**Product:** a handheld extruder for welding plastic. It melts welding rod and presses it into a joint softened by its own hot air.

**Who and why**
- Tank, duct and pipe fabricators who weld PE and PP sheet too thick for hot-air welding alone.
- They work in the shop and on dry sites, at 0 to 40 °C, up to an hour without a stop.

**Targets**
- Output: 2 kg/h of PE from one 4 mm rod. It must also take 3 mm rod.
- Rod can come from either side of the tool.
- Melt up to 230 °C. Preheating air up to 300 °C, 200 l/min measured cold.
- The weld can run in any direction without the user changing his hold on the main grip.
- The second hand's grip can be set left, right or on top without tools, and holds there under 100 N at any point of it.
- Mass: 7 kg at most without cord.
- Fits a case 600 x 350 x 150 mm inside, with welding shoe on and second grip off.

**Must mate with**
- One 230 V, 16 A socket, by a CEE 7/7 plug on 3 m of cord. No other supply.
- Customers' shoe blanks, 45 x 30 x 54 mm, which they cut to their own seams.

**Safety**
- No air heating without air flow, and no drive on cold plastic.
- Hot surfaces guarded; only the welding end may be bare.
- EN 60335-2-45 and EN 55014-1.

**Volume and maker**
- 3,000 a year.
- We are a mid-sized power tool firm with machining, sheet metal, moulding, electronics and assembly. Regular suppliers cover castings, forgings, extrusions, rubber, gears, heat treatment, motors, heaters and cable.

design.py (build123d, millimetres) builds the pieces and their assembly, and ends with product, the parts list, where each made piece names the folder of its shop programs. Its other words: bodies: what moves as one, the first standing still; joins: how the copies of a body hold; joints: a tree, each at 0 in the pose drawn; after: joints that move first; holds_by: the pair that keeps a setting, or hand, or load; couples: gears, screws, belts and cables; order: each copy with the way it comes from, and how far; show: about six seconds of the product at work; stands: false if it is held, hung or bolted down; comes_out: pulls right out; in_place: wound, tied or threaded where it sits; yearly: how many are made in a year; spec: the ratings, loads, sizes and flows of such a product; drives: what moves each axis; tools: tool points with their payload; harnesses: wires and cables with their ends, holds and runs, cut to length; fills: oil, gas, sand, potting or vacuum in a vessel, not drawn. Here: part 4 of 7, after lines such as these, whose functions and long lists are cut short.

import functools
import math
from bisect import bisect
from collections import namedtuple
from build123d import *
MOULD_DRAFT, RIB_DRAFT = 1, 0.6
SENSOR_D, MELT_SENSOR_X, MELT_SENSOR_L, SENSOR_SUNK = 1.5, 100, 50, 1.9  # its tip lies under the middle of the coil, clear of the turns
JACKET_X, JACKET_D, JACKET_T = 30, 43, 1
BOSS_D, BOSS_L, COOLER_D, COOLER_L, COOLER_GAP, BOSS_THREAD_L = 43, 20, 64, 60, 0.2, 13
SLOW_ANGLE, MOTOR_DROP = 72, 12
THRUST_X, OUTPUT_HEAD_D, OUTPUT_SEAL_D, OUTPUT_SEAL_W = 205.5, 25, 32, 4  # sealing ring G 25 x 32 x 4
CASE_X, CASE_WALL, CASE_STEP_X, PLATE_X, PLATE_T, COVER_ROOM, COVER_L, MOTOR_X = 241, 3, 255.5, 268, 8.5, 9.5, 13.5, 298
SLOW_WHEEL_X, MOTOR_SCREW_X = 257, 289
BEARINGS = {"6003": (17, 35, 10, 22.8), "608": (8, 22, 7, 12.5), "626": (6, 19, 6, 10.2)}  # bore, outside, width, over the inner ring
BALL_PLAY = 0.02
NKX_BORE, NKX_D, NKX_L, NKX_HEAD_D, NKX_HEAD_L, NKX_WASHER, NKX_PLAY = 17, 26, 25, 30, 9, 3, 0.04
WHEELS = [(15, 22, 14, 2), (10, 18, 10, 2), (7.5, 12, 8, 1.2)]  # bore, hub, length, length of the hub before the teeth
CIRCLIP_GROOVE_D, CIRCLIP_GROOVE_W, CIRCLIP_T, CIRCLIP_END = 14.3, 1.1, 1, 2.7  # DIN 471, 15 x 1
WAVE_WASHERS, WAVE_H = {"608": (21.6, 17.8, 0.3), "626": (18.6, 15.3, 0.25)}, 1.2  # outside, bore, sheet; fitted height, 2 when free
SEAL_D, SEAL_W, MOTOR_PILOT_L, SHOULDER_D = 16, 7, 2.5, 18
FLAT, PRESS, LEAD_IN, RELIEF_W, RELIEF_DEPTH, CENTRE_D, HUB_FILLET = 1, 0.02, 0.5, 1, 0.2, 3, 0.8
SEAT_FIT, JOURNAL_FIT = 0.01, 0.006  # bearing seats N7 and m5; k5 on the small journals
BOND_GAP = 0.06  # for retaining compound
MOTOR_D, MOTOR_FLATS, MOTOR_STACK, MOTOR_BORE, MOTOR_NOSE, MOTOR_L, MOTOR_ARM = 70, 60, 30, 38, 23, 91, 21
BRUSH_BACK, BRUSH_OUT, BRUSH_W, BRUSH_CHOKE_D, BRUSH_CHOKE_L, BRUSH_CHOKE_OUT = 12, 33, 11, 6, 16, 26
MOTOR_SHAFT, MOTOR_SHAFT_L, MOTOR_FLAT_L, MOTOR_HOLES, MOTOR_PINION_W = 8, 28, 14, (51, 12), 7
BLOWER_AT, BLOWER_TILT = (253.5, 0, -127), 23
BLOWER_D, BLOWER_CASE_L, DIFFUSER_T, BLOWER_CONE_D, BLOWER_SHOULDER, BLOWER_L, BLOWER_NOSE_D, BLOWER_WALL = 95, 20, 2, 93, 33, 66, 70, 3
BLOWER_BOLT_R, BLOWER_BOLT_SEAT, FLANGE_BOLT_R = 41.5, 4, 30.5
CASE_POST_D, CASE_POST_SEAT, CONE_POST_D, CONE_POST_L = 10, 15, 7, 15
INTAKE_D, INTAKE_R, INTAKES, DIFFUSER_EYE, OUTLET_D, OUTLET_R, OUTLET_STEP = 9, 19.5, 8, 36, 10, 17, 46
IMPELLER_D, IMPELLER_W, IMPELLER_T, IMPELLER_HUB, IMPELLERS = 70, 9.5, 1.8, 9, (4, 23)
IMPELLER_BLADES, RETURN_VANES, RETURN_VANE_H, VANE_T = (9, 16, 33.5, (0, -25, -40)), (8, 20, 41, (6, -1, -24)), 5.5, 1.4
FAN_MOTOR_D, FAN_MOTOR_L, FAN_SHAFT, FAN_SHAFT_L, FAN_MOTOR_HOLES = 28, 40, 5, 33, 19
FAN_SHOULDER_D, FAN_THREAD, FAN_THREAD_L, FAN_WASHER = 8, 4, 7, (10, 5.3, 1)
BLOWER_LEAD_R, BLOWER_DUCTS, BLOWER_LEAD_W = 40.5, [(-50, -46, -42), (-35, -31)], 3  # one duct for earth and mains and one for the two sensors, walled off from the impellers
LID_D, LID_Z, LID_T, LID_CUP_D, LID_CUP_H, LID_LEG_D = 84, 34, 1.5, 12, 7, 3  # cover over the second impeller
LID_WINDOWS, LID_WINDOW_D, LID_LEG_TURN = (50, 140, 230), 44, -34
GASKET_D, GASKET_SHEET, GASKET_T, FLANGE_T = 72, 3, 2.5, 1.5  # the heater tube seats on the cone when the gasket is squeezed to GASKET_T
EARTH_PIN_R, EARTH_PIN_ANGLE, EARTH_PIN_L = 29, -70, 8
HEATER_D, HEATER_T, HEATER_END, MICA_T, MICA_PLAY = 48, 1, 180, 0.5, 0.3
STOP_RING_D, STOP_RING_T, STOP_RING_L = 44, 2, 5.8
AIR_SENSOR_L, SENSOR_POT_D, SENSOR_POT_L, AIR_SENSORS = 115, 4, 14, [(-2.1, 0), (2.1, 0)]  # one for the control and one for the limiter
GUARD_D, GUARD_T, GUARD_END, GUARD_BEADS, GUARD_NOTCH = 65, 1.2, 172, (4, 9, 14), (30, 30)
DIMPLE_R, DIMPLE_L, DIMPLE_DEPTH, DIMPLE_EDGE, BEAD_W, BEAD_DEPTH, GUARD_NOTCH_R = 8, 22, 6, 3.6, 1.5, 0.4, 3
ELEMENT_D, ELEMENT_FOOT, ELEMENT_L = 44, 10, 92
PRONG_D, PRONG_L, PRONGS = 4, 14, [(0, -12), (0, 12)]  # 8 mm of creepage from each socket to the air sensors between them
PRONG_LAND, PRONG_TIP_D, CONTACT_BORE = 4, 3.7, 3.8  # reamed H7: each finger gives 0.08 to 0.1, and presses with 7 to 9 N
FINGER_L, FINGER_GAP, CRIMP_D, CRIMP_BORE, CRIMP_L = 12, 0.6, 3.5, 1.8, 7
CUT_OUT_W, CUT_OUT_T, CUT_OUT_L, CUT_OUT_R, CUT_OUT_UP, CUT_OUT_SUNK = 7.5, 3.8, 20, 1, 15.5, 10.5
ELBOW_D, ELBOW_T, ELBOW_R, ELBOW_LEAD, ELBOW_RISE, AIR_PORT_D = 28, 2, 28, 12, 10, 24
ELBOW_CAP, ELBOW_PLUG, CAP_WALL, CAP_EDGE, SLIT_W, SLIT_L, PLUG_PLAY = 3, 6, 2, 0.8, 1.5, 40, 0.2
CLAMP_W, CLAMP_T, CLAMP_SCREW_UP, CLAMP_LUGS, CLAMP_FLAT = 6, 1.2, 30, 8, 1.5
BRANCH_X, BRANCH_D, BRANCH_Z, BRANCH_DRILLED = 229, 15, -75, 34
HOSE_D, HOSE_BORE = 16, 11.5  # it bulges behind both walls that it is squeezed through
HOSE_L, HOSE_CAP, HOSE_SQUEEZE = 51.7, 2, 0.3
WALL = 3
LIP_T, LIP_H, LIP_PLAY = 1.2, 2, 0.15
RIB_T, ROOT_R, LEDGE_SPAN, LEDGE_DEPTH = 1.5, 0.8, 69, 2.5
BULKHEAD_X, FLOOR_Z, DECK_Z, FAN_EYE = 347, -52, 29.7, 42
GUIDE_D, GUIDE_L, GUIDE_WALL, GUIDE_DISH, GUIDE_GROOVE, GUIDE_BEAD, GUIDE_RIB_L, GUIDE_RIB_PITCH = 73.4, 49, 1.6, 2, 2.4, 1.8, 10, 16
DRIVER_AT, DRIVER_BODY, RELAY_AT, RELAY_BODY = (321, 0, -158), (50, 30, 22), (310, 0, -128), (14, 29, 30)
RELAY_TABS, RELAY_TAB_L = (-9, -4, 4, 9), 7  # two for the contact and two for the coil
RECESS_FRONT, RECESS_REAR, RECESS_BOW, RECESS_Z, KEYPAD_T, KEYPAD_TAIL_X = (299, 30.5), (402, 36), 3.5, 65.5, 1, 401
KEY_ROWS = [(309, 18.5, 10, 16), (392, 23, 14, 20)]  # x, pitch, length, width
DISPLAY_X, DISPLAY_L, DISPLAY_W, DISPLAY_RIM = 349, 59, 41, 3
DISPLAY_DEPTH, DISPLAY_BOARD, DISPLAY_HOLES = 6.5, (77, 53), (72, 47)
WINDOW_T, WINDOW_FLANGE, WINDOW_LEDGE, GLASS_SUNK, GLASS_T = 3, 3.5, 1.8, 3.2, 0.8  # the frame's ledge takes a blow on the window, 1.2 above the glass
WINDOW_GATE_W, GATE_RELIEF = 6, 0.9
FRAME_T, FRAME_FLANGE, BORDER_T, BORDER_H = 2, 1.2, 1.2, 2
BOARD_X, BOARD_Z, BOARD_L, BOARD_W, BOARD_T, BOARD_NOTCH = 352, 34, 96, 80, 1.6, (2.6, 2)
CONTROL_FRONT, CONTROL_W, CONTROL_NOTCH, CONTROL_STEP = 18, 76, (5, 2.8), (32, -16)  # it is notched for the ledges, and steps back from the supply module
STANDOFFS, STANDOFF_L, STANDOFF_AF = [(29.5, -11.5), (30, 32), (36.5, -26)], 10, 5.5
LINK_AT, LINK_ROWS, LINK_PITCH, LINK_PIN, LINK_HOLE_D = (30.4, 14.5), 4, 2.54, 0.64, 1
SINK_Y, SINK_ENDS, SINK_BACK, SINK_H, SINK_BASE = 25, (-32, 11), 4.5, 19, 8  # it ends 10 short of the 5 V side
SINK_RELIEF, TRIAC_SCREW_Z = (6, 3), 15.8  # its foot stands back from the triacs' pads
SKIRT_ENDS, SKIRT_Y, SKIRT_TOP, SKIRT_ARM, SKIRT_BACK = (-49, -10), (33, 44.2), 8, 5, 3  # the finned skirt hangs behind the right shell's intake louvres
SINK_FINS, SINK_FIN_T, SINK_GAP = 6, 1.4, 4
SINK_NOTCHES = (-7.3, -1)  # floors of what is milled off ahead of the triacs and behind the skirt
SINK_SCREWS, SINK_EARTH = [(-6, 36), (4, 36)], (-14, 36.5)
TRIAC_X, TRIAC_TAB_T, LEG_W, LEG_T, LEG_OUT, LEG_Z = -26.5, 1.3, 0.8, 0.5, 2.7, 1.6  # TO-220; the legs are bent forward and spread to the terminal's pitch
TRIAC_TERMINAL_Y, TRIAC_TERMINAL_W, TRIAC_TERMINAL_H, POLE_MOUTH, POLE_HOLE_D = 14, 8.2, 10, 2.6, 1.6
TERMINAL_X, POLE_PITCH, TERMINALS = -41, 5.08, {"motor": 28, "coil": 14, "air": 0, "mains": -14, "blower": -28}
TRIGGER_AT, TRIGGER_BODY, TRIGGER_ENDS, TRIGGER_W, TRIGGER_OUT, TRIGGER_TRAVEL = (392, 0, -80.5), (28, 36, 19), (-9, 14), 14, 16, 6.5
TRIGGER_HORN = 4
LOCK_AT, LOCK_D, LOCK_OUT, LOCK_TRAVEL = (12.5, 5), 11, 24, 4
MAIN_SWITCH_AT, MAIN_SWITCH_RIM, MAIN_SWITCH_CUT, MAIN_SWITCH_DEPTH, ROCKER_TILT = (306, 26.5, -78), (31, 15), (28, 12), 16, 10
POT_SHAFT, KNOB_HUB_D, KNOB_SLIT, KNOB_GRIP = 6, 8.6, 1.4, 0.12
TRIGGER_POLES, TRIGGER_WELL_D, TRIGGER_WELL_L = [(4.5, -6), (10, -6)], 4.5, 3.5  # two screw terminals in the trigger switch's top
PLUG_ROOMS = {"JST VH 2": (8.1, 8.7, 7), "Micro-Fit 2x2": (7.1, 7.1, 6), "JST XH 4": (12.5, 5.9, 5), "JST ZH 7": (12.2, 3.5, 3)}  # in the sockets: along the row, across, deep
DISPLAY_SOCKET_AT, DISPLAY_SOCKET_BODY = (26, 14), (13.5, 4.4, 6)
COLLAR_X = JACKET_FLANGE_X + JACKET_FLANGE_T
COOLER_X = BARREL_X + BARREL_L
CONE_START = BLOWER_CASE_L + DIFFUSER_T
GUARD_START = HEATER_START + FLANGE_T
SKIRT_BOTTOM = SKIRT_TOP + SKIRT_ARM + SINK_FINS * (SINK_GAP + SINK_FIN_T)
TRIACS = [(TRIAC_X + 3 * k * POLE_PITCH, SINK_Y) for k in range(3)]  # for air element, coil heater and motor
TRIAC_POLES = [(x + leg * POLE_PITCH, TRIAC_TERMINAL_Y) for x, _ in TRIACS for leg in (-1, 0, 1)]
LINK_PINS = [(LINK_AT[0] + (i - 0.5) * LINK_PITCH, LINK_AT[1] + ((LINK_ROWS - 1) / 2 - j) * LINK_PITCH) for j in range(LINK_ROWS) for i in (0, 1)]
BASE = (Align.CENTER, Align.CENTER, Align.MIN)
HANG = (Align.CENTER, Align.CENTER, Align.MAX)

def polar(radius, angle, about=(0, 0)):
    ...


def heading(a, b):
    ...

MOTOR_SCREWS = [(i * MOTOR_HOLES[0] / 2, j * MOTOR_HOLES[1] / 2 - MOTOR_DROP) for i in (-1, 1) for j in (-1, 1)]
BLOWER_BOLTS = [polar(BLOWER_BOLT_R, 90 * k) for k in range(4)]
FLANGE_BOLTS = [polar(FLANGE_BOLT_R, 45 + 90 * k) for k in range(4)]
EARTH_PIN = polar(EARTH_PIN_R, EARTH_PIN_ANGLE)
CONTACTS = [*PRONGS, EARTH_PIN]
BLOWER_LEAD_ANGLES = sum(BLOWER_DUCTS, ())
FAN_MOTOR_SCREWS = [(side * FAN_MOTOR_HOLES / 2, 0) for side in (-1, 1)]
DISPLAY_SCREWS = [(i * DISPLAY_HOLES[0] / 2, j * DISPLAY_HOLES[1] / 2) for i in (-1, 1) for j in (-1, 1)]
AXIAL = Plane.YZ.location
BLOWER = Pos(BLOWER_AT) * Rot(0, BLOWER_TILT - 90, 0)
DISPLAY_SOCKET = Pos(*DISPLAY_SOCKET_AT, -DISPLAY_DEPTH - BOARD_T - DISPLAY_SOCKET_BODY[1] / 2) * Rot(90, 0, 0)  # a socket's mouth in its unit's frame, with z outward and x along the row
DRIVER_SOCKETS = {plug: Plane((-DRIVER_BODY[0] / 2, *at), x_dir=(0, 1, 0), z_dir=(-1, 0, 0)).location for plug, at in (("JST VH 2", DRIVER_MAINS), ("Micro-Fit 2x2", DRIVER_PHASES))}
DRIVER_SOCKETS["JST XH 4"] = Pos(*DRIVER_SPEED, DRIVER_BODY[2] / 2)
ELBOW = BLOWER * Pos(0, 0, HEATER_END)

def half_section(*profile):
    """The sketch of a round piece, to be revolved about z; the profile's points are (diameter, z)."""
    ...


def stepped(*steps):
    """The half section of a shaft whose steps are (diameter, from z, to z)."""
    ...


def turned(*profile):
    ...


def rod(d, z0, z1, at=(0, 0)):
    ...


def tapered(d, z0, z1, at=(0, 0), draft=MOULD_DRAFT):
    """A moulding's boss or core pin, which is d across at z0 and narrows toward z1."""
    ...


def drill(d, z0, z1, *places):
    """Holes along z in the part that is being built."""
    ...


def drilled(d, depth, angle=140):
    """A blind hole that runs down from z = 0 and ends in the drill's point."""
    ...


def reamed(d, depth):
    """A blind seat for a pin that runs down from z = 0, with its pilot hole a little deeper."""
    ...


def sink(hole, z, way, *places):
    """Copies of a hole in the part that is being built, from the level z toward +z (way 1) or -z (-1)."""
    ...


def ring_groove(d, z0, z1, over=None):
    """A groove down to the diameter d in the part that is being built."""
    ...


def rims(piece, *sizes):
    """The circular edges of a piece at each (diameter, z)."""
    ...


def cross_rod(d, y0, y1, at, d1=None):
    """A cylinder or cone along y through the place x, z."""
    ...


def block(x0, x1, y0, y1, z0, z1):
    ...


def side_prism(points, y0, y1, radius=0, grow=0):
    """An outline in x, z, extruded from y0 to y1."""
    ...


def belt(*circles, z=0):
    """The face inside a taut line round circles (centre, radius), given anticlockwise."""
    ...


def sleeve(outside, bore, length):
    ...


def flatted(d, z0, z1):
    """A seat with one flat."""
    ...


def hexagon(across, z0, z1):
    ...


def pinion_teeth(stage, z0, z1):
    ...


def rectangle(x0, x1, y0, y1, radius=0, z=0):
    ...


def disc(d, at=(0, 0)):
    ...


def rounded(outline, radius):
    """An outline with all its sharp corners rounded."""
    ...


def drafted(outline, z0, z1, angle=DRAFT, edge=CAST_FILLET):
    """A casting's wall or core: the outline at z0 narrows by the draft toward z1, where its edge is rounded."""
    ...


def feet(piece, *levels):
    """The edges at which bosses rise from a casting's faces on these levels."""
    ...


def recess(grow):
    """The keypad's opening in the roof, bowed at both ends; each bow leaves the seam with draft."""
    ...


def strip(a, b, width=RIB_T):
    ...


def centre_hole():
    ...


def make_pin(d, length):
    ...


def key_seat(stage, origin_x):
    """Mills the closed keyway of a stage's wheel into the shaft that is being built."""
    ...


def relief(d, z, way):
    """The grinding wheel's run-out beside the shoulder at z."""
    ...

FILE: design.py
def make_slow_pinion_shaft():
    """All its seats lie under the roots of the teeth, so the hob runs out freely."""
    bore, _, width, _ = BEARINGS["608"]
    journal, seat, wheel, plate = bore + JOURNAL_FIT, WHEELS[1][0] + PRESS, SLOW_WHEEL_X - CASE_X, PLATE_X - CASE_X
    with BuildPart() as shaft:
        revolve(stepped((journal, -width, 0), (WHEELS[1][0], 0, wheel), (seat, wheel, plate), (journal, plate, plate + width)), Axis.Z)
        chamfer(rims(shaft, (journal, -width), (journal, plate + width)), LEAD_IN)
        chamfer(rims(shaft, (seat, plate)), 0.2)
        add(pinion_teeth(0, 1, wheel))
        relief(journal, 0, -1)
        relief(seat, wheel, 1)
        relief(journal, plate, 1)
        key_seat(1, CASE_X)
        sink(centre_hole(), -width, 1)
        sink(centre_hole(), plate + width, -1)
    return shaft.part


def make_fast_pinion_shaft():
    (bore, _, width, _), (tail_bore, _, tail_width, _) = BEARINGS["608"], BEARINGS["626"]
    journal, seat, tail = bore + JOURNAL_FIT, WHEELS[2][0] + SEAT_FIT, tail_bore + JOURNAL_FIT
    front, shoulder, rear = SLOW_WHEEL_X + 1 - PLATE_X, PLATE_T - width, PLATE_T + COVER_ROOM
    with BuildPart() as shaft:
        revolve(stepped((bore + 0.9, front, shoulder), (journal, shoulder, PLATE_T), (seat, PLATE_T, rear), (tail, rear, rear + tail_width)), Axis.Z)
        chamfer(rims(shaft, (tail, rear + tail_width)), LEAD_IN)
        chamfer(rims(shaft, (seat, rear)), 0.2)
        add(pinion_teeth(1, front, -0.5))
        relief(journal, shoulder, 1)
        relief(seat, PLATE_T, 1)
        relief(tail, rear, 1)
        key_seat(2, PLATE_X)
        sink(centre_hole(), front, 1)
        sink(centre_hole(), rear + tail_width, -1)
    return shaft.part


def make_motor_pinion():
    with BuildPart() as pinion:
        add(pinion_teeth(2, 0, MOTOR_PINION_W))
        add(flatted(MOTOR_SHAFT + BOND_GAP, 0, MOTOR_PINION_W), mode=Mode.SUBTRACT)
    return pinion.part


def make_circlip():
    inner, lug, back, wide, gap = CIRCLIP_GROOVE_D / 2, 3.6, 2.2, 3.4, 3.3
    with BuildPart() as ring:
        with BuildSketch():
            with Locations((0, 0.2 * back)):
                Circle(inner + 0.8 * back)
            with Locations((0, -inner - lug / 2)), GridLocations(gap + wide, 0, 2, 1):
                Rectangle(wide, 2 * lug)
            Circle(inner + lug, mode=Mode.INTERSECT)
            Circle(inner, mode=Mode.SUBTRACT)
            Rectangle(gap, inner + 2 * lug, align=(Align.CENTER, Align.MAX), mode=Mode.SUBTRACT)
            with Locations((0, -inner - lug / 3)), GridLocations(gap + wide, 0, 2, 1):
                Circle(wide / 4, mode=Mode.SUBTRACT)
        extrude(amount=CIRCLIP_T)
    return ring.part


def make_wave_washer(number):
    outside, bore, sheet = WAVE_WASHERS[number]
    height = lambda angle: (WAVE_H - sheet) / 2 * (1 + math.cos(math.radians(3 * angle)))
    rim = lambda d: Edge.make_spline([(*polar(d / 2, angle), height(angle)) for angle in range(0, 360, 10)], periodic=True)
    with BuildPart() as washer:
        extrude(Face.make_surface_from_curves(rim(bore), rim(outside)), sheet, dir=(0, 0, 1))
    return washer.part


def make_shaft_seal():
    """Its open side, with the sprung lip, faces the grease at z = 0."""
    case = [(SEAL_D - 0.6, SEAL_W), (SEAL_D + 2 * PRESS, SEAL_W - 0.7), (SEAL_D + 2 * PRESS, 0.7), (SEAL_D - 0.6, 0), (SEAL_D - 2, 0), (SEAL_D - 2, SEAL_W - 2)]
    lip = [(3.6, SEAL_W - 2), (3.4, 3), (4.8, 2.6), (4.8, 1.4), (3, 0.5), (0, 2), (2, SEAL_W - 2), (2.4, SEAL_W)]
    with BuildPart() as seal:
        revolve(half_section(*case, *[(MOTOR_SHAFT + out, z) for out, z in lip]), Axis.Z)
    return seal.part


def make_output_seal():
    """Keeps the grease from the rod and the rod's dust from the thrust bearing; its closed side is at z = 0."""
    outside, wide = OUTPUT_SEAL_D + 2 * PRESS, OUTPUT_SEAL_W
    case = [(outside, 0), (outside, wide - 0.5), (outside - 0.6, wide), (outside - 2, wide), (outside - 2, 1.2)]
    lip = [(2.8, 1.2), (1.6, wide - 0.4), (0, wide - 1), (1.4, 0)]
    with BuildPart() as seal:
        revolve(half_section(*case, *[(OUTPUT_HEAD_D + out, z) for out, z in lip]), Axis.Z)
    return seal.part


def ball_row(number, play=0):
    bore, outside, width, over = BEARINGS[number]
    ball = 0.14 * (outside - bore)
    return Solid.make_torus(over / 2 + 0.7 * ball, ball + play, Plane.XY.offset(width / 2))


def make_inner_ring(number):
    bore, _, width, over = BEARINGS[number]
    with BuildPart() as ring:
        add(sleeve(over, bore, width))
        add(ball_row(number, BALL_PLAY), mode=Mode.SUBTRACT)
    return ring.part


def make_outer_ring(number):
    _, outside, width, over = BEARINGS[number]
    with BuildPart() as ring:
        add([sleeve(outside, over + 0.5, width), ball_row(number)])
    return ring.part


def make_thrust_bearing_ring():
    with BuildPart() as ring:
        add([rod(NKX_HEAD_D, NKX_WASHER, NKX_HEAD_L), rod(NKX_D, NKX_WASHER, NKX_L)])
        drill(NKX_BORE + NKX_PLAY, 0, NKX_L)
    return ring.part


def make_thrust_bearing_washer():
    """Its bore is E8, as sold: it slips over the shaft, whose head bears on it."""
    return sleeve(NKX_HEAD_D - 0.2, NKX_BORE + NKX_PLAY, NKX_WASHER)


def make_motor_frame():
    with BuildPart() as frame:
        Box(MOTOR_FLATS, MOTOR_ARM, MOTOR_L, align=BASE)
        add(block(9 - MOTOR_FLATS / 2, MOTOR_FLATS / 2 - 9, -MOTOR_D, MOTOR_D, 5, MOTOR_L - 5), mode=Mode.SUBTRACT)
        with BuildSketch(Plane.XY.offset(MOTOR_NOSE)):
            Circle(MOTOR_D / 2)
            Rectangle(MOTOR_FLATS, MOTOR_D, mode=Mode.INTERSECT)
            Circle(MOTOR_BORE / 2, mode=Mode.SUBTRACT)
        extrude(amount=MOTOR_STACK)
        add([rod(SEAL_D - 0.03, -MOTOR_PILOT_L, 0), rod(MOTOR_ARM - 1, 0, 8), rod(MOTOR_ARM - 1, MOTOR_L - 2, MOTOR_L + 6), block(-8, 8, -31.5, 31.5, MOTOR_L - 5, MOTOR_L)])
        with Locations(*[(0, side * (BRUSH_OUT - 10), MOTOR_L - BRUSH_BACK) for side in (-1, 1)]):
            Box(BRUSH_W, 20, 14)  # brush holders
        add(make_motor_coils(), mode=Mode.SUBTRACT)
        drill(4, 0, 10, *[(y, z + MOTOR_DROP) for y, z in MOTOR_SCREWS])
        drill(MOTOR_SHAFT + 0.1, -MOTOR_PILOT_L, MOTOR_L + 6)
    return frame.part


def make_motor_coils():
    with BuildPart() as coils:
        with BuildSketch(Plane.XY.offset(MOTOR_NOSE - 14)):
            Circle(0.42 * MOTOR_D)
            Circle(MOTOR_BORE / 2 + 2, mode=Mode.SUBTRACT)
            Rectangle(MOTOR_D, MOTOR_ARM + 2, mode=Mode.SUBTRACT)
        extrude(amount=MOTOR_STACK + 28)
        add(block(-14, 14, -MOTOR_D, MOTOR_D, MOTOR_NOSE, MOTOR_NOSE + MOTOR_STACK), mode=Mode.SUBTRACT)  # the poles go through
    return coils.part


def make_brush_choke():
    return make_pin(BRUSH_CHOKE_D, BRUSH_CHOKE_L)


def make_armature():
    fan = MOTOR_L + 8
    with BuildPart() as armature:
        add([flatted(MOTOR_SHAFT, -MOTOR_SHAFT_L, MOTOR_FLAT_L - MOTOR_SHAFT_L), rod(MOTOR_SHAFT, MOTOR_FLAT_L - MOTOR_SHAFT_L, fan + 12)])
        add([rod(MOTOR_BORE - 1, MOTOR_NOSE, MOTOR_NOSE + MOTOR_STACK), rod(32, MOTOR_NOSE - 9, MOTOR_NOSE + MOTOR_STACK + 9)])
        add(rod(24, MOTOR_L - 22, MOTOR_L - 6))  # commutator
        add([rod(16, fan - 0.5, fan + 10), rod(59, fan + 8.5, fan + 10)])  # the fan's blades face the motor
        with Locations((0, 0, fan)), PolarLocations(17, 9):
            Box(24, 1.5, 10, align=BASE)
    return armature.part


def guide_inside():
    """From the fan's eye to the mouth: diameter, z."""
    bore = GUIDE_D - 2 * GUIDE_WALL
    return [(FAN_EYE, GUIDE_L), (FAN_EYE, GUIDE_L - GUIDE_WALL), (bore, GUIDE_L - GUIDE_DISH - GUIDE_WALL), (bore, -GUIDE_GROOVE / 2 - 2)]


def make_air_guide():
    """The left half of the shroud through which the fan draws fresh air along stator, windings and brushes; its groove sits in the shells' bulkhead."""
    knee, groove, bead = GUIDE_L - GUIDE_DISH, GUIDE_GROOVE / 2, GUIDE_D + 2 * GUIDE_BEAD
    beads = [(GUIDE_D, groove), (bead, groove + 0.3), (bead, groove + 1.5), (GUIDE_D, groove + 1.8)]
    outside = [*[(d, -z) for d, z in beads[2::-1]], *beads, (GUIDE_D, knee)]
    with BuildPart() as guide:
        with Locations(Rot(0, -90, 0)), GridLocations(0, GUIDE_RIB_PITCH, 1, 2):
            add(drafted(strip((0, 0), (GUIDE_RIB_L, 0), 1), MOTOR_FLATS / 2 + 0.1, GUIDE_D / 2, -MOULD_DRAFT, 0))  # they key it on the stator's flat
        add(rod(GUIDE_D - GUIDE_WALL, -GUIDE_L, GUIDE_L), mode=Mode.INTERSECT)
        revolve(half_section(*outside, *guide_inside()).rotate(Axis.Z, 90), Axis.Z, 180)
        fillet(rims(guide, (GUIDE_D, knee)), 1 + GUIDE_WALL)
        fillet(rims(guide, guide_inside()[2]), 1)
    return guide.part


# ---------------------------------------------------------------- blower and air heater


def lead_duct(angles, wall=0, out=0):
    """The section of a duct for leads at these angles, with a wall round it, and drawn outward by "out"."""
    first, *_, last = angles
    corners = [(0, first), *([(out, first), (out, last)] if out else []), (0, last)]
    return belt(*[(polar(BLOWER_LEAD_R + more, angle), BLOWER_LEAD_W / 2 + wall) for more, angle in corners])


def blower_case_room():
    outline = disc(BLOWER_D - 2 * BLOWER_WALL) - [lead_duct(BLOWER_LEAD_ANGLES, LID_T, 6), *[disc(CASE_POST_D, at) for at in BLOWER_BOLTS]]
    return drafted(rounded(outline, 2), BLOWER_CASE_L, BLOWER_WALL, MOULD_DRAFT)


def make_blower_case():
    with BuildPart() as case:
        add(drafted(disc(BLOWER_D), BLOWER_CASE_L, 0, MOULD_DRAFT))
        add([blower_case_room(), *[tapered(7.6, 0, CASE_POST_SEAT, at) for at in BLOWER_BOLTS[::2]]], mode=Mode.SUBTRACT)
        add([tapered(4.4, 0, BLOWER_CASE_L, at) for at in BLOWER_BOLTS], mode=Mode.SUBTRACT)
        drill(INTAKE_D, 0, BLOWER_WALL, (0, 0), *[polar(INTAKE_R, 360 * k / INTAKES) for k in range(INTAKES)])  # the air comes in round the motor
        drill(3.4, 0, BLOWER_WALL, *FAN_MOTOR_SCREWS)
        add([drafted(lead_duct(angles, 0.2), 0, BLOWER_CASE_L, RIB_DRAFT, 0) for angles in BLOWER_DUCTS], mode=Mode.SUBTRACT)
    return case.part


def vanes(count, inner, outer, angles, root, tip):
    """A ring of curved blades that stand on the level "root"."""
    arc = Edge.make_three_point_arc(*map(polar, (inner, (inner + outer) / 2, outer), angles))
    blade = drafted(Face(Wire([arc]).offset_2d(VANE_T / 2)), root, tip, MOULD_DRAFT, 0)
    return [Rot(0, 0, 360 * k / count) * blade for k in range(count)]


def make_impeller():
    root = IMPELLER_W - IMPELLER_T
    with BuildPart() as impeller:
        add([rod(IMPELLER_D, root, IMPELLER_W), tapered(IMPELLER_HUB, root, 0), *vanes(*IMPELLER_BLADES, root, 0)])
        fillet(feet(impeller, root), 0.5)
        add([flatted(FAN_SHAFT - 2 * PRESS, 0, IMPELLER_W), tapered(FAN_SHAFT + 0.5, 0, IMPELLER_W / 3)], mode=Mode.SUBTRACT)
    return impeller.part


def make_diffuser():
    with BuildPart() as diffuser:
        Cylinder(BLOWER_CONE_D / 2 - 1, DIFFUSER_T, align=BASE)
        add(vanes(*RETURN_VANES, 0, -RETURN_VANE_H))  # they lead the air back in to the second stage
        fillet(feet(diffuser, 0), 0.5)
        drill(DIFFUSER_EYE, 0, DIFFUSER_T)
        drill(3.8, 0, DIFFUSER_T, *BLOWER_BOLTS)
        add([drafted(lead_duct(angles), 0, DIFFUSER_T, MOULD_DRAFT, 0) for angles in BLOWER_DUCTS], mode=Mode.SUBTRACT)
    return diffuser.part


def lid_cup_room():
    return drafted(disc(LID_CUP_D), 0, LID_CUP_H, edge=0.5)


def make_impeller_cover():
    """Parts the second impeller and its nut from the wiring in the cone. It stands on the diffuser on three legs and the leads' trough, and the cone's ribs hold it down"""
    foot, cup = CONE_START - LID_Z, LID_CUP_D + 2 * LID_T
    windows = [disc(LID_WINDOW_D, polar((IMPELLER_D + LID_WINDOW_D) / 2, angle)) for angle in LID_WINDOWS]
    with BuildPart() as cover:
        extrude(disc(LID_D) - windows - [disc(CONE_POST_D + 0.7, at) for at in BLOWER_BOLTS], LID_T, dir=(0, 0, 1))
        add(drafted(lead_duct(BLOWER_LEAD_ANGLES, LID_T, 6), 0, foot, RIB_DRAFT, 0) & tapered(LID_D, 0, foot))
        add([drafted(lead_duct(angles, 0, 6), LID_T, foot, -RIB_DRAFT, 0) for angles in BLOWER_DUCTS], mode=Mode.SUBTRACT)
        add([tapered(LID_LEG_D, 0, foot, polar(LID_D / 2 - LID_LEG_D, angle + LID_LEG_TURN)) for angle in LID_WINDOWS])
        add(drafted(disc(cup), LID_T, LID_T + LID_CUP_H, edge=2))
        fillet(feet(cover, 0, LID_T), 0.5)
        add(lid_cup_room(), mode=Mode.SUBTRACT)
    return cover.part


def cone_body(depth):
    """The blower cone as a full body, or what lies so deep under its surface."""
    shoulder, length = BLOWER_SHOULDER - CONE_START, BLOWER_L - CONE_START
    knee, nose = BLOWER_CONE_D - 0.6 - 2 * depth, BLOWER_NOSE_D - 1.4 * depth
    with BuildPart() as body:
        revolve(half_section((0, 0), (BLOWER_CONE_D - 2 * depth, 0), (knee, shoulder), (nose, length - depth), (0, length - depth)).rotate(Axis.Z, 200), Axis.Z)
        fillet(rims(body, (knee, shoulder)), 12 - depth)
        fillet(rims(body, (nose, length - depth)), 1 if depth else 0.5)
    return body.part


def cut_out_outline(grow=0):
    """The thermal cut-out's section, where it stands beside the element's foot."""
    wide, thick = CUT_OUT_W / 2 + grow, CUT_OUT_T / 2 + grow
    return rectangle(CUT_OUT_UP - thick, CUT_OUT_UP + thick, -wide, wide, CUT_OUT_R + grow)


def make_thermal_cut_out():
    with BuildPart() as cut_out:
        with BuildSketch():
            RectangleRounded(CUT_OUT_W, CUT_OUT_T, CUT_OUT_R)
        extrude(amount=CUT_OUT_L)
        fillet(cut_out.edges().group_by(Axis.Z)[-1], 0.6)
    return cut_out.part

def blower_cone_room():
    length = BLOWER_L - CONE_START

    def post(outline, tip):
        return drafted(outline, tip, length, -MOULD_DRAFT, 0)

    tied = lambda at: belt((at, CONE_POST_D / 2), (polar(CONE_POST_D, heading((0, 0), at), at), 0.8))
    posts = [post(tied(at), 0) for at in BLOWER_BOLTS] + [post(tied(at), length - CONE_POST_L) for at in FLANGE_BOLTS]
    posts += [post(outline, length - PRONG_L - 4) for outline in (strip(*AIR_SENSORS, 2 * SENSOR_POT_D), *[disc(2 * PRONG_D + 2, at) for at in PRONGS])]
    posts += [post(cut_out_outline(2.2), length - CUT_OUT_SUNK - 2)]
    posts += [post(belt((EARTH_PIN, PRONG_D + 1), (polar(BLOWER_BOLT_R, EARTH_PIN_ANGLE), 0.8)), length - PRONG_L - 4)]
    posts += [post(strip(at, polar(-CONE_POST_D, heading((0, 0), at), at)), LID_Z + LID_T - CONE_START) for at in BLOWER_BOLTS]
    sensor_seat = drafted(strip(*AIR_SENSORS, SENSOR_POT_D + 0.1), length - BLOWER_WALL, 1, -RIB_DRAFT, 0)
    return cone_body(BLOWER_WALL).cut(*posts).fuse(sensor_seat)


def branch_foot():
    """The lower end of the cold air hose, in the blower cone's frame."""
    return (BLOWER * Pos(0, 0, CONE_START)).inverse() * Pos(BRANCH_X, 0, BRANCH_Z)


def blower_cone_moulding():
    length = BLOWER_L - CONE_START
    with BuildPart() as cone:
        add(cone_body(0))
        add(blower_cone_room(), mode=Mode.SUBTRACT)
        add([tapered(3, 0, CONE_POST_L, at) for at in BLOWER_BOLTS] + [tapered(3, length, length - CONE_POST_L, at) for at in FLANGE_BOLTS], mode=Mode.SUBTRACT)
        drill(PRONG_D + 2, length - PRONG_L - 2, length, *CONTACTS)  # each socket seats on a floor
        drill(CRIMP_D + 0.3, 0, length, *CONTACTS)
        add([tapered(SENSOR_D + 0.2, length, length - BLOWER_WALL, at) for at in AIR_SENSORS] + [tapered(PRONG_D + 2.6, length, length - FINGER_L, at) for at in CONTACTS], mode=Mode.SUBTRACT)
        floor = length - CUT_OUT_SUNK
        add([drafted(cut_out_outline(-2 * PRESS), floor, length, -0.6, 0), drafted(cut_out_outline(-0.6), floor, floor - 2, edge=0)], mode=Mode.SUBTRACT)
        drill(OUTLET_D, length - BLOWER_WALL, length, *[polar(OUTLET_R, k * OUTLET_STEP + turn) for k in (-1, 0, 1) for turn in (0, 180) if k or turn])
    return cone.part


def make_blower_cone():
    with BuildPart() as cone:
        add(blower_cone_moulding())
        with Locations(branch_foot()):
            Cylinder(BRANCH_D / 2, BRANCH_DRILLED, mode=Mode.SUBTRACT)
    return cone.part


def make_blower_motor():
    with BuildPart() as motor:
        Cylinder(FAN_MOTOR_D / 2, FAN_MOTOR_L, align=HANG)
        chamfer(motor.edges().group_by(Axis.Z)[0], 1.5)
        drill(FAN_SHAFT + 0.06, 4 - FAN_MOTOR_L, 0)
        drill(3, -6, 0, *FAN_MOTOR_SCREWS)
    return motor.part


def make_blower_shaft():
    with BuildPart() as shaft:
        add([rod(FAN_SHAFT, 4 - FAN_MOTOR_L, IMPELLERS[0]), flatted(FAN_SHAFT, IMPELLERS[0], FAN_SHAFT_L)])
        add([rod(FAN_SHOULDER_D, 0.5, IMPELLERS[0]), rod(FAN_THREAD, FAN_SHAFT_L, FAN_SHAFT_L + FAN_THREAD_L)])
    return shaft.part


def make_impeller_spacer():
    """The nut clamps both impellers through it against the shaft's shoulder"""
    return sleeve(FAN_SHOULDER_D, FAN_SHAFT + 0.1, IMPELLERS[1] - IMPELLERS[0] - IMPELLER_W)


def flange_ring(outside, thickness):
    with BuildPart() as ring:
        add(sleeve(outside, HEATER_D, thickness))
        drill(PRONG_D, 0, thickness, EARTH_PIN)
        drill(3.8, 0, thickness, *FLANGE_BOLTS)
    return ring.part


def make_heater_gasket():
    return flange_ring(GASKET_D, GASKET_SHEET)


def make_heater_flange():
    return flange_ring(GASKET_D - 1, FLANGE_T)


def make_heater_tube():
    length = HEATER_END - BLOWER_L
    with BuildPart() as tube:
        Cylinder(HEATER_D / 2, length, align=BASE)
        drill(HEATER_D - 2 * HEATER_T, 0, length)
        with BuildSketch(Plane.YZ), Locations((0, length)):
            SlotOverall(2 * SLIT_L, SLIT_W, rotation=90)  # lets the clamp close the tube on the cap's plug; it lies underneath, between mica and guard
        extrude(amount=-HEATER_D, mode=Mode.SUBTRACT)
    return tube.part


def guard_body(depth, over=0):
    """The heater guard as a full body with the four dimples that clear the screws, longer by "over" at each end."""
    length, r, dent = GUARD_END - GUARD_START, GUARD_D / 2 - depth, DIMPLE_R + depth
    with BuildPart() as dimple:
        add(rod(2 * dent, -over, DIMPLE_L + dent))
        fillet(dimple.edges().group_by(Axis.Z)[-1], dent - 1)
    with BuildPart() as body:
        add(rod(2 * r, -over, length + over))
        with PolarLocations(GUARD_D / 2 - DIMPLE_DEPTH + DIMPLE_R, 4, 45):
            add(dimple.part, mode=Mode.SUBTRACT)
        fillet([edge for edge in body.edges(Select.LAST) if edge.center().Z > 1 and math.hypot(edge.center().X, edge.center().Y) > r - 0.01], DIMPLE_EDGE - depth)
    return body.part


def make_heater_guard():
    length = GUARD_END - GUARD_START
    with BuildPart() as guard:
        add(guard_body(0))
        add(guard_body(GUARD_T), mode=Mode.SUBTRACT)
        for back in GUARD_BEADS:
            ring_groove(GUARD_D - 2 * BEAD_DEPTH, length - back - BEAD_W, length - back)
        with BuildSketch(Plane.YZ), Locations((0, length)):
            RectangleRounded(GUARD_NOTCH[0], 2 * GUARD_NOTCH[1], GUARD_NOTCH_R)
        extrude(amount=GUARD_D, mode=Mode.SUBTRACT)
    return guard.part


def make_mica_tube():
    """Rolled from sheet to enter the narrowest heater tube; drawn without its lap"""
    outside = HEATER_D - 2 * HEATER_T - MICA_PLAY
    return sleeve(outside, outside - 2 * MICA_T, HEATER_END - ELBOW_PLUG - BLOWER_L)


def make_stop_ring():
    """Between the element and the elbow cap's plug: it keeps the prongs in their sockets, and the coils 6 mm from the cap"""
    return sleeve(STOP_RING_D, STOP_RING_D - 2 * STOP_RING_T, STOP_RING_L)


def make_air_element():
    end = ELEMENT_FOOT + ELEMENT_L
    with BuildPart() as element:
        extrude(belt(*[(at, PRONG_D + 0.5) for at in PRONGS]), ELEMENT_FOOT, dir=(0, 0, 1))
        add(rod(ELEMENT_D, ELEMENT_FOOT, end))
        drill(8, ELEMENT_FOOT, end, *[polar(15.5, 36 * k) for k in range(10)])  # the coils lie in these
        drill(2 * SENSOR_D, 0, end, *AIR_SENSORS)  # slides over the air sensors
    return element.part


def make_air_sensor():
    """It stays in the cone, by the pot at its root, when the element is changed"""
    with BuildPart() as sensor:
        revolve(stepped((SENSOR_POT_D, -SENSOR_POT_L, 0), (SENSOR_D, 0, AIR_SENSOR_L)), Axis.Z)
        fillet(rims(sensor, (SENSOR_D, AIR_SENSOR_L)), 0.5)
        chamfer(rims(sensor, (SENSOR_POT_D, -SENSOR_POT_L)), (SENSOR_POT_D - SENSOR_D) / 2)
    return sensor.part


def make_element_prongs():
    """The slim tip guides each prong, and the socket's fingers spring over the land at its root."""
    with BuildPart() as prongs:
        with Locations(*PRONGS):
            add(turned((0, 0), (PRONG_D, 0), (PRONG_D, -PRONG_LAND), (PRONG_TIP_D, -PRONG_LAND - 1), (PRONG_TIP_D, -PRONG_L), (0, -PRONG_L)))
        chamfer(prongs.edges().group_by(Axis.Z)[0], 0.5)
    return prongs.part


def make_contact_sleeve():
    """A socket with four spring fingers for a prong of the element or the heater tube's earth pin, and a barrel in which the lead is crimped"""
    seat, fingers, root = PRONG_D + 2 + 3 * PRESS, PRONG_D + 1.4, PRONG_L - FINGER_L
    with BuildPart() as socket:
        revolve(stepped((CRIMP_D, -CRIMP_L, -2), (seat, -2, root), (fingers, root, PRONG_L)), Axis.Z)
        chamfer(rims(socket, (seat, -2)), LEAD_IN)
        sink(reamed(CONTACT_BORE, PRONG_L), PRONG_L, -1)
        sink(drilled(CRIMP_BORE, CRIMP_L - 2.5), -CRIMP_L, 1)
        chamfer(rims(socket, (CONTACT_BORE, PRONG_L)), 0.3)
        with Locations((0, 0, root)), PolarLocations(0, 2, angular_range=180):
            Box(seat, FINGER_GAP, FINGER_L, align=BASE, mode=Mode.SUBTRACT)
    return socket.part


def make_elbow():
    with BuildPart() as elbow:
        with BuildLine(Plane.XZ):
            lead = Line((0, ELBOW_CAP - CAP_WALL), (0, ELBOW_CAP + ELBOW_LEAD))
            bend = JernArc(lead @ 1, lead % 1, ELBOW_R, BLOWER_TILT - 90)
            PolarLine(bend @ 1, ELBOW_RISE, BLOWER_TILT)
        with BuildSketch(Plane.XY.offset(ELBOW_CAP - CAP_WALL)):
            Circle(ELBOW_D / 2)
            Circle(ELBOW_D / 2 - ELBOW_T, mode=Mode.SUBTRACT)
        sweep()
        add(ELBOW.inverse() * AXIAL * rod(JACKET_D, JACKET_X, COLLAR_X), mode=Mode.SUBTRACT)  # saddle for the jacket
    return elbow.part


def make_elbow_cap():
    plug, floor = HEATER_D - 2 * HEATER_T - PLUG_PLAY, ELBOW_CAP - CAP_WALL
    outside = [(plug, -ELBOW_PLUG), (plug, 0), (HEATER_D, 0), (HEATER_D, ELBOW_CAP)]
    with BuildPart() as cap:
        revolve(half_section(*outside, (ELBOW_D, ELBOW_CAP), (ELBOW_D, floor), (plug - 2 * CAP_WALL, floor), (plug - 2 * CAP_WALL, -ELBOW_PLUG)), Axis.Z)
        chamfer(rims(cap, (HEATER_D, ELBOW_CAP), (plug, -ELBOW_PLUG)), CAP_EDGE)
    return cap.part


def clamp_knee():
    """The angle at which the strap leaves the tube, and the centre of the bend into its lug."""
    r = HEATER_D / 2 + 2 * CLAMP_T
    reach = math.hypot(r, CLAMP_FLAT)
    toward = math.degrees(math.asin((CLAMP_LUGS / 2 + CLAMP_T) / reach))
    return toward + math.degrees(math.atan2(CLAMP_FLAT, r)), polar(reach, toward)


def make_tube_clamp():
    angle, knee = clamp_knee()
    tip = CLAMP_SCREW_UP + CLAMP_W / 2
    with BuildPart() as clamp:
        with BuildSketch():
            with BuildLine():
                for out in (0, CLAMP_T):
                    ring = CenterArc((0, 0), HEATER_D / 2 + out, angle, 180 - angle)
                    bend = CenterArc(knee, 2 * CLAMP_T - out, 180 + angle, 90 - angle)
                    Line(ring @ 0, bend @ 0)
                    Line(bend @ 1, (tip, (bend @ 1).Y))
                Line((tip, CLAMP_LUGS / 2), (tip, CLAMP_LUGS / 2 - CLAMP_T))
                mirror(about=Plane.XZ)
            make_face()
        extrude(amount=CLAMP_W, dir=(0, 0, 1))
        fillet(clamp.edges().filter_by(Axis.Y).group_by(Axis.X)[-1], CLAMP_W / 3)
        add(cross_rod(3.2, -CLAMP_LUGS, CLAMP_LUGS, (CLAMP_SCREW_UP, CLAMP_W / 2)), mode=Mode.SUBTRACT)
    return clamp.part


def hose_bore():
    return tapered(HOSE_BORE, 0, HOSE_L - HOSE_CAP)


def make_branch_tube():
    """Its closed head is notched to sit on the cooling body's rear edge, where it opens into the gallery"""
    with BuildPart() as hose:
        Cylinder(HOSE_D / 2, HOSE_L, align=BASE)
        chamfer(rims(hose, (HOSE_D, 0), (HOSE_D, HOSE_L)), 1)
        add([hose_bore(), Pos(-BRANCH_X, 0, -BRANCH_Z) * AXIAL * rod(COOLER_D - 2 * HOSE_SQUEEZE, COOLER_X, COOLER_X + COOLER_L - HOSE_SQUEEZE)], mode=Mode.SUBTRACT)
    return hose.part


# ---------------------------------------------------------------- controls and cord


def window_outline(grow=0):
    return rectangle(-DISPLAY_L / 2 - grow, DISPLAY_L / 2 + grow, -DISPLAY_W / 2 - grow, DISPLAY_W / 2 + grow, 2 + grow)


def make_display_frame():
    """The tray that carries keypad, window and display; the shells close round its border."""
    with BuildPart() as frame:
        extrude(recess(FRAME_FLANGE), FRAME_T, dir=(0, 0, -1))
        extrude(recess(-LIP_PLAY) - recess(-LIP_PLAY - BORDER_T), BORDER_H, dir=(0, 0, 1))
        add([tapered(5, -FRAME_T, -DISPLAY_DEPTH, at) for at in DISPLAY_SCREWS])
        add([drafted(strip((x - DISPLAY_X, -pitch + 3), (x - DISPLAY_X, pitch - 3), 1.2), -FRAME_T, 1 - DISPLAY_DEPTH, MOULD_DRAFT, 0) for x, pitch, _, _ in KEY_ROWS])  # ribs under the keys
        fillet(feet(frame, -FRAME_T), 0.4)
        add(drafted(window_outline(WINDOW_FLANGE + FRAME_T), -FRAME_T, -FRAME_T - WINDOW_LEDGE, MOULD_DRAFT, 0))
        extrude(window_outline(WINDOW_FLANGE + LIP_PLAY), WINDOW_T - KEYPAD_T, dir=(0, 0, -1), mode=Mode.SUBTRACT)
        with BuildSketch(), GridLocations(DISPLAY_L + 2 * WINDOW_FLANGE, 0, 2, 1):
            RectangleRounded(2 * GATE_RELIEF, WINDOW_GATE_W + 3, 0.5)  # for the window's gate, either way round
        extrude(amount=KEYPAD_T - WINDOW_T, mode=Mode.SUBTRACT)
        extrude(window_outline(0.5), FRAME_T + WINDOW_LEDGE, dir=(0, 0, -1), mode=Mode.SUBTRACT)
        with BuildSketch(), Locations((KEYPAD_TAIL_X - DISPLAY_X, 0)):
            SlotOverall(10, 1.6, rotation=90)  # for the keypad's tail
        extrude(amount=-FRAME_T, mode=Mode.SUBTRACT)
        add([tapered(1.9, -DISPLAY_DEPTH, -1, at) for at in DISPLAY_SCREWS], mode=Mode.SUBTRACT)
    return frame.part


def make_keypad():
    with BuildPart() as keypad:
        extrude(recess(-BORDER_T - 0.4), KEYPAD_T, dir=(0, 0, 1))
        with BuildSketch():
            for x, pitch, length, width in KEY_ROWS:
                with Locations((x - DISPLAY_X, 0)), GridLocations(0, pitch, 1, 3):
                    RectangleRounded(length, width, 3)
        extrude(amount=KEYPAD_T + 0.6)
        extrude(window_outline(0.1), KEYPAD_T, dir=(0, 0, 1), mode=Mode.SUBTRACT)
    return keypad.part


def make_display_window():
    """Flush with the keypad, which is stuck over its flange and seals it; the flange is bonded on the frame's ledge."""
    with BuildPart() as window:
        add(drafted(window_outline(WINDOW_FLANGE), KEYPAD_T - WINDOW_T, 0, MOULD_DRAFT, 0))
        add(drafted(window_outline(), 0, KEYPAD_T, MOULD_DRAFT, 0.2))
    return window.part


def make_display():
    with BuildPart() as display:
        extrude(Pos(0, 0, -GLASS_SUNK) * window_outline(), GLASS_T, dir=(0, 0, -1))
        with Locations((0, 0, -DISPLAY_DEPTH)):
            Box(DISPLAY_L + 2 * DISPLAY_RIM, DISPLAY_W + 2 * DISPLAY_RIM, DISPLAY_DEPTH - GLASS_SUNK - GLASS_T, align=BASE)
            Box(*DISPLAY_BOARD, BOARD_T, align=HANG)
        drill(2.5, -DISPLAY_DEPTH - BOARD_T, -DISPLAY_DEPTH, *DISPLAY_SCREWS)
        with Locations(DISPLAY_SOCKET):
            Box(*DISPLAY_SOCKET_BODY, align=HANG)
            Box(*PLUG_ROOMS["JST ZH 7"], align=HANG, mode=Mode.SUBTRACT)
    return display.part


def make_power_board():
    with BuildPart() as board:
        with BuildSketch() as outline:
            Rectangle(BOARD_L, BOARD_W)
            with GridLocations(LEDGE_SPAN, BOARD_W, 2, 2):
                Rectangle(BOARD_NOTCH[0], 2 * BOARD_NOTCH[1], mode=Mode.SUBTRACT)
            fillet(outline.vertices(), 0.6)
        extrude(amount=BOARD_T)
        drill(3.2, 0, BOARD_T, *SINK_SCREWS, *STANDOFFS)
        drill(POLE_HOLE_D, 0, BOARD_T, *TRIAC_POLES)
        drill(LINK_HOLE_D, 0, BOARD_T, *LINK_PINS)
    return board.part


def make_control_board():
    with BuildPart() as board:
        with BuildSketch() as outline:
            add(rectangle(CONTROL_FRONT, BOARD_L / 2, -CONTROL_W / 2, CONTROL_W / 2))
            add(rectangle(0, CONTROL_STEP[0], -CONTROL_W, CONTROL_STEP[1]), mode=Mode.SUBTRACT)
            with Locations((LEDGE_SPAN / 2, 0)), GridLocations(0, CONTROL_W, 1, 2):
                Rectangle(CONTROL_NOTCH[0], 2 * CONTROL_NOTCH[1], mode=Mode.SUBTRACT)
            fillet(outline.vertices(), 1)
        extrude(amount=BOARD_T)
        drill(3.2, 0, BOARD_T, *STANDOFFS)
        drill(LINK_HOLE_D, 0, BOARD_T, *LINK_PINS)
    return board.part


def make_standoff():
    with BuildPart() as standoff:
        add(hexagon(STANDOFF_AF, 0, STANDOFF_L))
        drill(3, 0, STANDOFF_L)
    return standoff.part


def make_board_link():
    """A stacking header, soldered in both boards."""
    with BuildPart() as link:
        with Locations((0, 0, 0), (0, 0, STANDOFF_L - LINK_PITCH)):
            Box(2 * LINK_PITCH, LINK_ROWS * LINK_PITCH, LINK_PITCH, align=BASE)
        with Locations((0, 0, STANDOFF_L / 2)), GridLocations(LINK_PITCH, LINK_PITCH, 2, LINK_ROWS):
            Box(LINK_PIN, LINK_PIN, STANDOFF_L + 2 * (BOARD_T + 1.4))
    return link.part


def make_triac_terminal():
    """Nine screw clamps, which take the triacs' legs: a triac that a shorted heater has blown is changed without soldering."""
    with BuildPart() as terminal:
        Box(len(TRIAC_POLES) * POLE_PITCH, TRIAC_TERMINAL_W, TRIAC_TERMINAL_H, align=BASE)
        with GridLocations(POLE_PITCH, 0, len(TRIAC_POLES), 1):
            Box(1, 1, BOARD_T + 1.9, align=HANG)
            with Locations((0, TRIAC_TERMINAL_W / 4, LEG_Z)):
                Box(POLE_MOUTH, TRIAC_TERMINAL_W, POLE_MOUTH, align=BASE, mode=Mode.SUBTRACT)
            with Locations((0, 0, TRIAC_TERMINAL_H)):
                Cylinder(1.8, 1.5, align=HANG, mode=Mode.SUBTRACT)
    return terminal.part


def sink_profile():
    """The heat sink's section: the triacs' wall and its foot on the board, a web past the board's edge, and the skirt with its fins outward."""
    (inner, outer), (relief_w, relief_h) = SKIRT_Y, SINK_RELIEF
    with BuildSketch() as profile:
        add([rectangle(SINK_Y, SINK_Y + SINK_BACK, relief_h, SINK_H), rectangle(SINK_Y, outer, relief_h, SINK_BASE), rectangle(SINK_Y + relief_w, outer, 0, SINK_BASE)])
        add([rectangle(BOARD_W / 2 + 0.7, outer, -SKIRT_TOP, 0), rectangle(inner, outer, -SKIRT_BOTTOM, -SKIRT_TOP)])
        with Locations(*[(outer, -SKIRT_TOP - SKIRT_ARM - SINK_GAP / 2 - k * (SINK_GAP + SINK_FIN_T)) for k in range(SINK_FINS)]):
            SlotOverall(2 * (outer - inner - SKIRT_BACK), SINK_GAP, mode=Mode.SUBTRACT)
    return rounded(profile.sketch, 0.6)


def make_heat_sink():
    with BuildPart() as heat_sink:
        extrude(Pos(SKIRT_ENDS[0], 0) * AXIAL * sink_profile(), SINK_ENDS[1] - SKIRT_ENDS[0], dir=(1, 0, 0))
        add(block(SKIRT_ENDS[0], SINK_ENDS[0], 0, BOARD_W, SINK_NOTCHES[0], SINK_H), mode=Mode.SUBTRACT)
        add(block(SKIRT_ENDS[1], SINK_ENDS[1], 0, BOARD_W, -SKIRT_BOTTOM, SINK_NOTCHES[1]), mode=Mode.SUBTRACT)
        add([cross_rod(3, y, y + SINK_BACK, (x, TRIAC_SCREW_Z)) for x, y in TRIACS], mode=Mode.SUBTRACT)
        drill(3, 0, SINK_BASE, *SINK_SCREWS)
        drill(4, 0, SINK_BASE, SINK_EARTH)
    return heat_sink.part


def make_blower_driver():
    with BuildPart() as driver:
        Box(*DRIVER_BODY)
        fillet(driver.edges().filter_by(Axis.Z), 2)
        for plug, mouth in DRIVER_SOCKETS.items():
            with Locations(mouth):
                Box(*PLUG_ROOMS[plug], align=HANG, mode=Mode.SUBTRACT)
    return driver.part


def make_safety_relay():
    with BuildPart() as relay:
        Box(*RELAY_BODY)
        fillet(relay.edges().filter_by(Axis.Z), 0.8)
        with Locations(*[(0, y, RELAY_BODY[2] / 2) for y in RELAY_TABS]):
            Box(4.8, 0.5, RELAY_TAB_L, align=BASE)
    return relay.part


@functools.cache
def make_triac():
    foot, tip, half = TRIAC_SCREW_Z - 12.7, TRIAC_TERMINAL_Y - SINK_Y - 1.5, LEG_W / 2
    with BuildPart() as triac:
        add([block(-5.1, 5.1, -TRIAC_TAB_T, 0, foot, TRIAC_SCREW_Z + 2.8), block(-5.1, 5.1, -4.5, 0, foot, foot + 9.2)])
        for pole in (-POLE_PITCH, 0, POLE_PITCH):
            run = [(pole / 2, LEG_T / 2 - LEG_OUT), (pole / 2, -LEG_OUT - 1), (pole, -LEG_OUT - 3.5), (pole, tip)]
            add(block(pole / 2 - half, pole / 2 + half, -LEG_OUT - LEG_T / 2, LEG_T / 2 - LEG_OUT, LEG_Z, foot))
            extrude(Face(Wire.make_polygon([(x + side * half, y, LEG_Z) for side in (-1, 1) for x, y in run[::-side]])), LEG_T, dir=(0, 0, 1))
        add(cross_rod(3.75, -TRIAC_TAB_T, 0, (0, TRIAC_SCREW_Z)), mode=Mode.SUBTRACT)
    return triac.part


def make_trigger_switch():
    deep, high, thick = TRIGGER_BODY
    with BuildPart() as switch:
        Box(deep, high, thick, align=(Align.MIN, Align.CENTER, Align.CENTER))
        chamfer(switch.edges().filter_by(Axis.Z), 1.2)
        add(rod(LOCK_D, 0, thick / 2 + 4, LOCK_AT))
        add([block(0, 2, -8.1, 0.1, -4.1, 4.1), block(1.5, 3 + TRIGGER_TRAVEL, -9.1, 1.1, -5.1, 5.1)], mode=Mode.SUBTRACT)  # the trigger's stem slides in here
        drill(4.2, 5, thick, LOCK_AT)
        drill(6.2, 6 - LOCK_TRAVEL, 7.5, LOCK_AT)
        add([cross_rod(TRIGGER_WELL_D, high / 2 - TRIGGER_WELL_L, high / 2, at) for at in TRIGGER_POLES], mode=Mode.SUBTRACT)  # for the ferrules' collars
        drill(TRIGGER_WELL_D - 1, thick / 2 - 2, thick / 2, *[(x, high / 2 - TRIGGER_WELL_L - 2) for x, _ in TRIGGER_POLES])  # the terminals' screws face the open side
    return switch.part


def make_trigger():
    (low, high), back = TRIGGER_ENDS, -TRIGGER_TRAVEL - 0.2
    horn = (-TRIGGER_OUT - TRIGGER_HORN, high)
    with BuildPart() as trigger:
        with BuildSketch():
            with BuildLine():
                Polyline((-TRIGGER_OUT, low), (back, low), (back, high), horn)
                ThreePointArc(horn, (-TRIGGER_OUT, 1), (-TRIGGER_OUT, low))
            make_face()
        extrude(amount=TRIGGER_W / 2, both=True)
        fillet(trigger.edges().filter_by(GeomType.CIRCLE), 3)
        add([block(back, 2, -8, 0, -4, 4), block(1.5, 3, -9, 1, -5, 5)])
    return trigger.part


def make_lock_button():
    with BuildPart() as button:
        add([rod(6, 6, 7.5), rod(4, 6, LOCK_OUT), rod(LOCK_D, TRIGGER_BODY[2] / 2 + 4.2 + LOCK_TRAVEL, LOCK_OUT)])
        fillet(button.edges().group_by(Axis.Z)[-1], 1.5)
    return button.part


def make_main_switch():
    long, wide = MAIN_SWITCH_CUT
    with BuildPart() as switch:
        Box(*MAIN_SWITCH_RIM, 2, align=BASE)
        fillet(switch.edges().filter_by(Axis.Z), 1)
        Box(long, wide, MAIN_SWITCH_DEPTH, align=HANG)
        add([side_prism([(side * long / 2, -WALL), (side * (long / 2 + 0.6), -WALL), (side * long / 2, -10)], -2.5, 2.5) for side in (-1, 1)])  # snap wedges
        add(block(1 - long / 2, long / 2 - 1, 1 - wide / 2, wide / 2 - 1, -5, 2), mode=Mode.SUBTRACT)
        add(cross_rod(1.3, 0.3 - wide / 2, wide / 2 - 0.3, (0, 1)), mode=Mode.SUBTRACT)
        with Locations((0, 0, -MAIN_SWITCH_DEPTH)), GridLocations(14, 7, 2, 2):
            Box(6.3, 0.8, 8, align=HANG)
    return switch.part


def make_rocker():
    long, wide = MAIN_SWITCH_CUT[0] / 2 - 2, MAIN_SWITCH_CUT[1] / 2
    tip = 1.3 + long * math.tan(math.radians(ROCKER_TILT))
    with BuildPart() as rocker:
        add(side_prism([(0, 1.3), (long, tip), (long, -2), (-long, -2), (-long, tip)], 1.2 - wide, wide - 1.2))
        add(cross_rod(1.2, 0.4 - wide, wide - 0.4, (0, 0)))
    return rocker.part

def make_potentiometer():
    with BuildPart() as pot:
        add([rod(16.5, -8.5, 0), rod(7, 0, 7), block(0, 13, -7, 7, -3.3, -1.9)])
        with Locations((12, 0, -3.5)), GridLocations(0, 5, 1, 3):
            Box(11, 2.2, 0.5)  # solder lugs
        drill(POT_SHAFT + 0.1, -1.5, 7)
    return pot.part


def make_potentiometer_shaft():
    with BuildPart() as shaft:
        add([rod(POT_SHAFT, -1.5, 8), flatted(POT_SHAFT, 8, 15)])
    return shaft.part
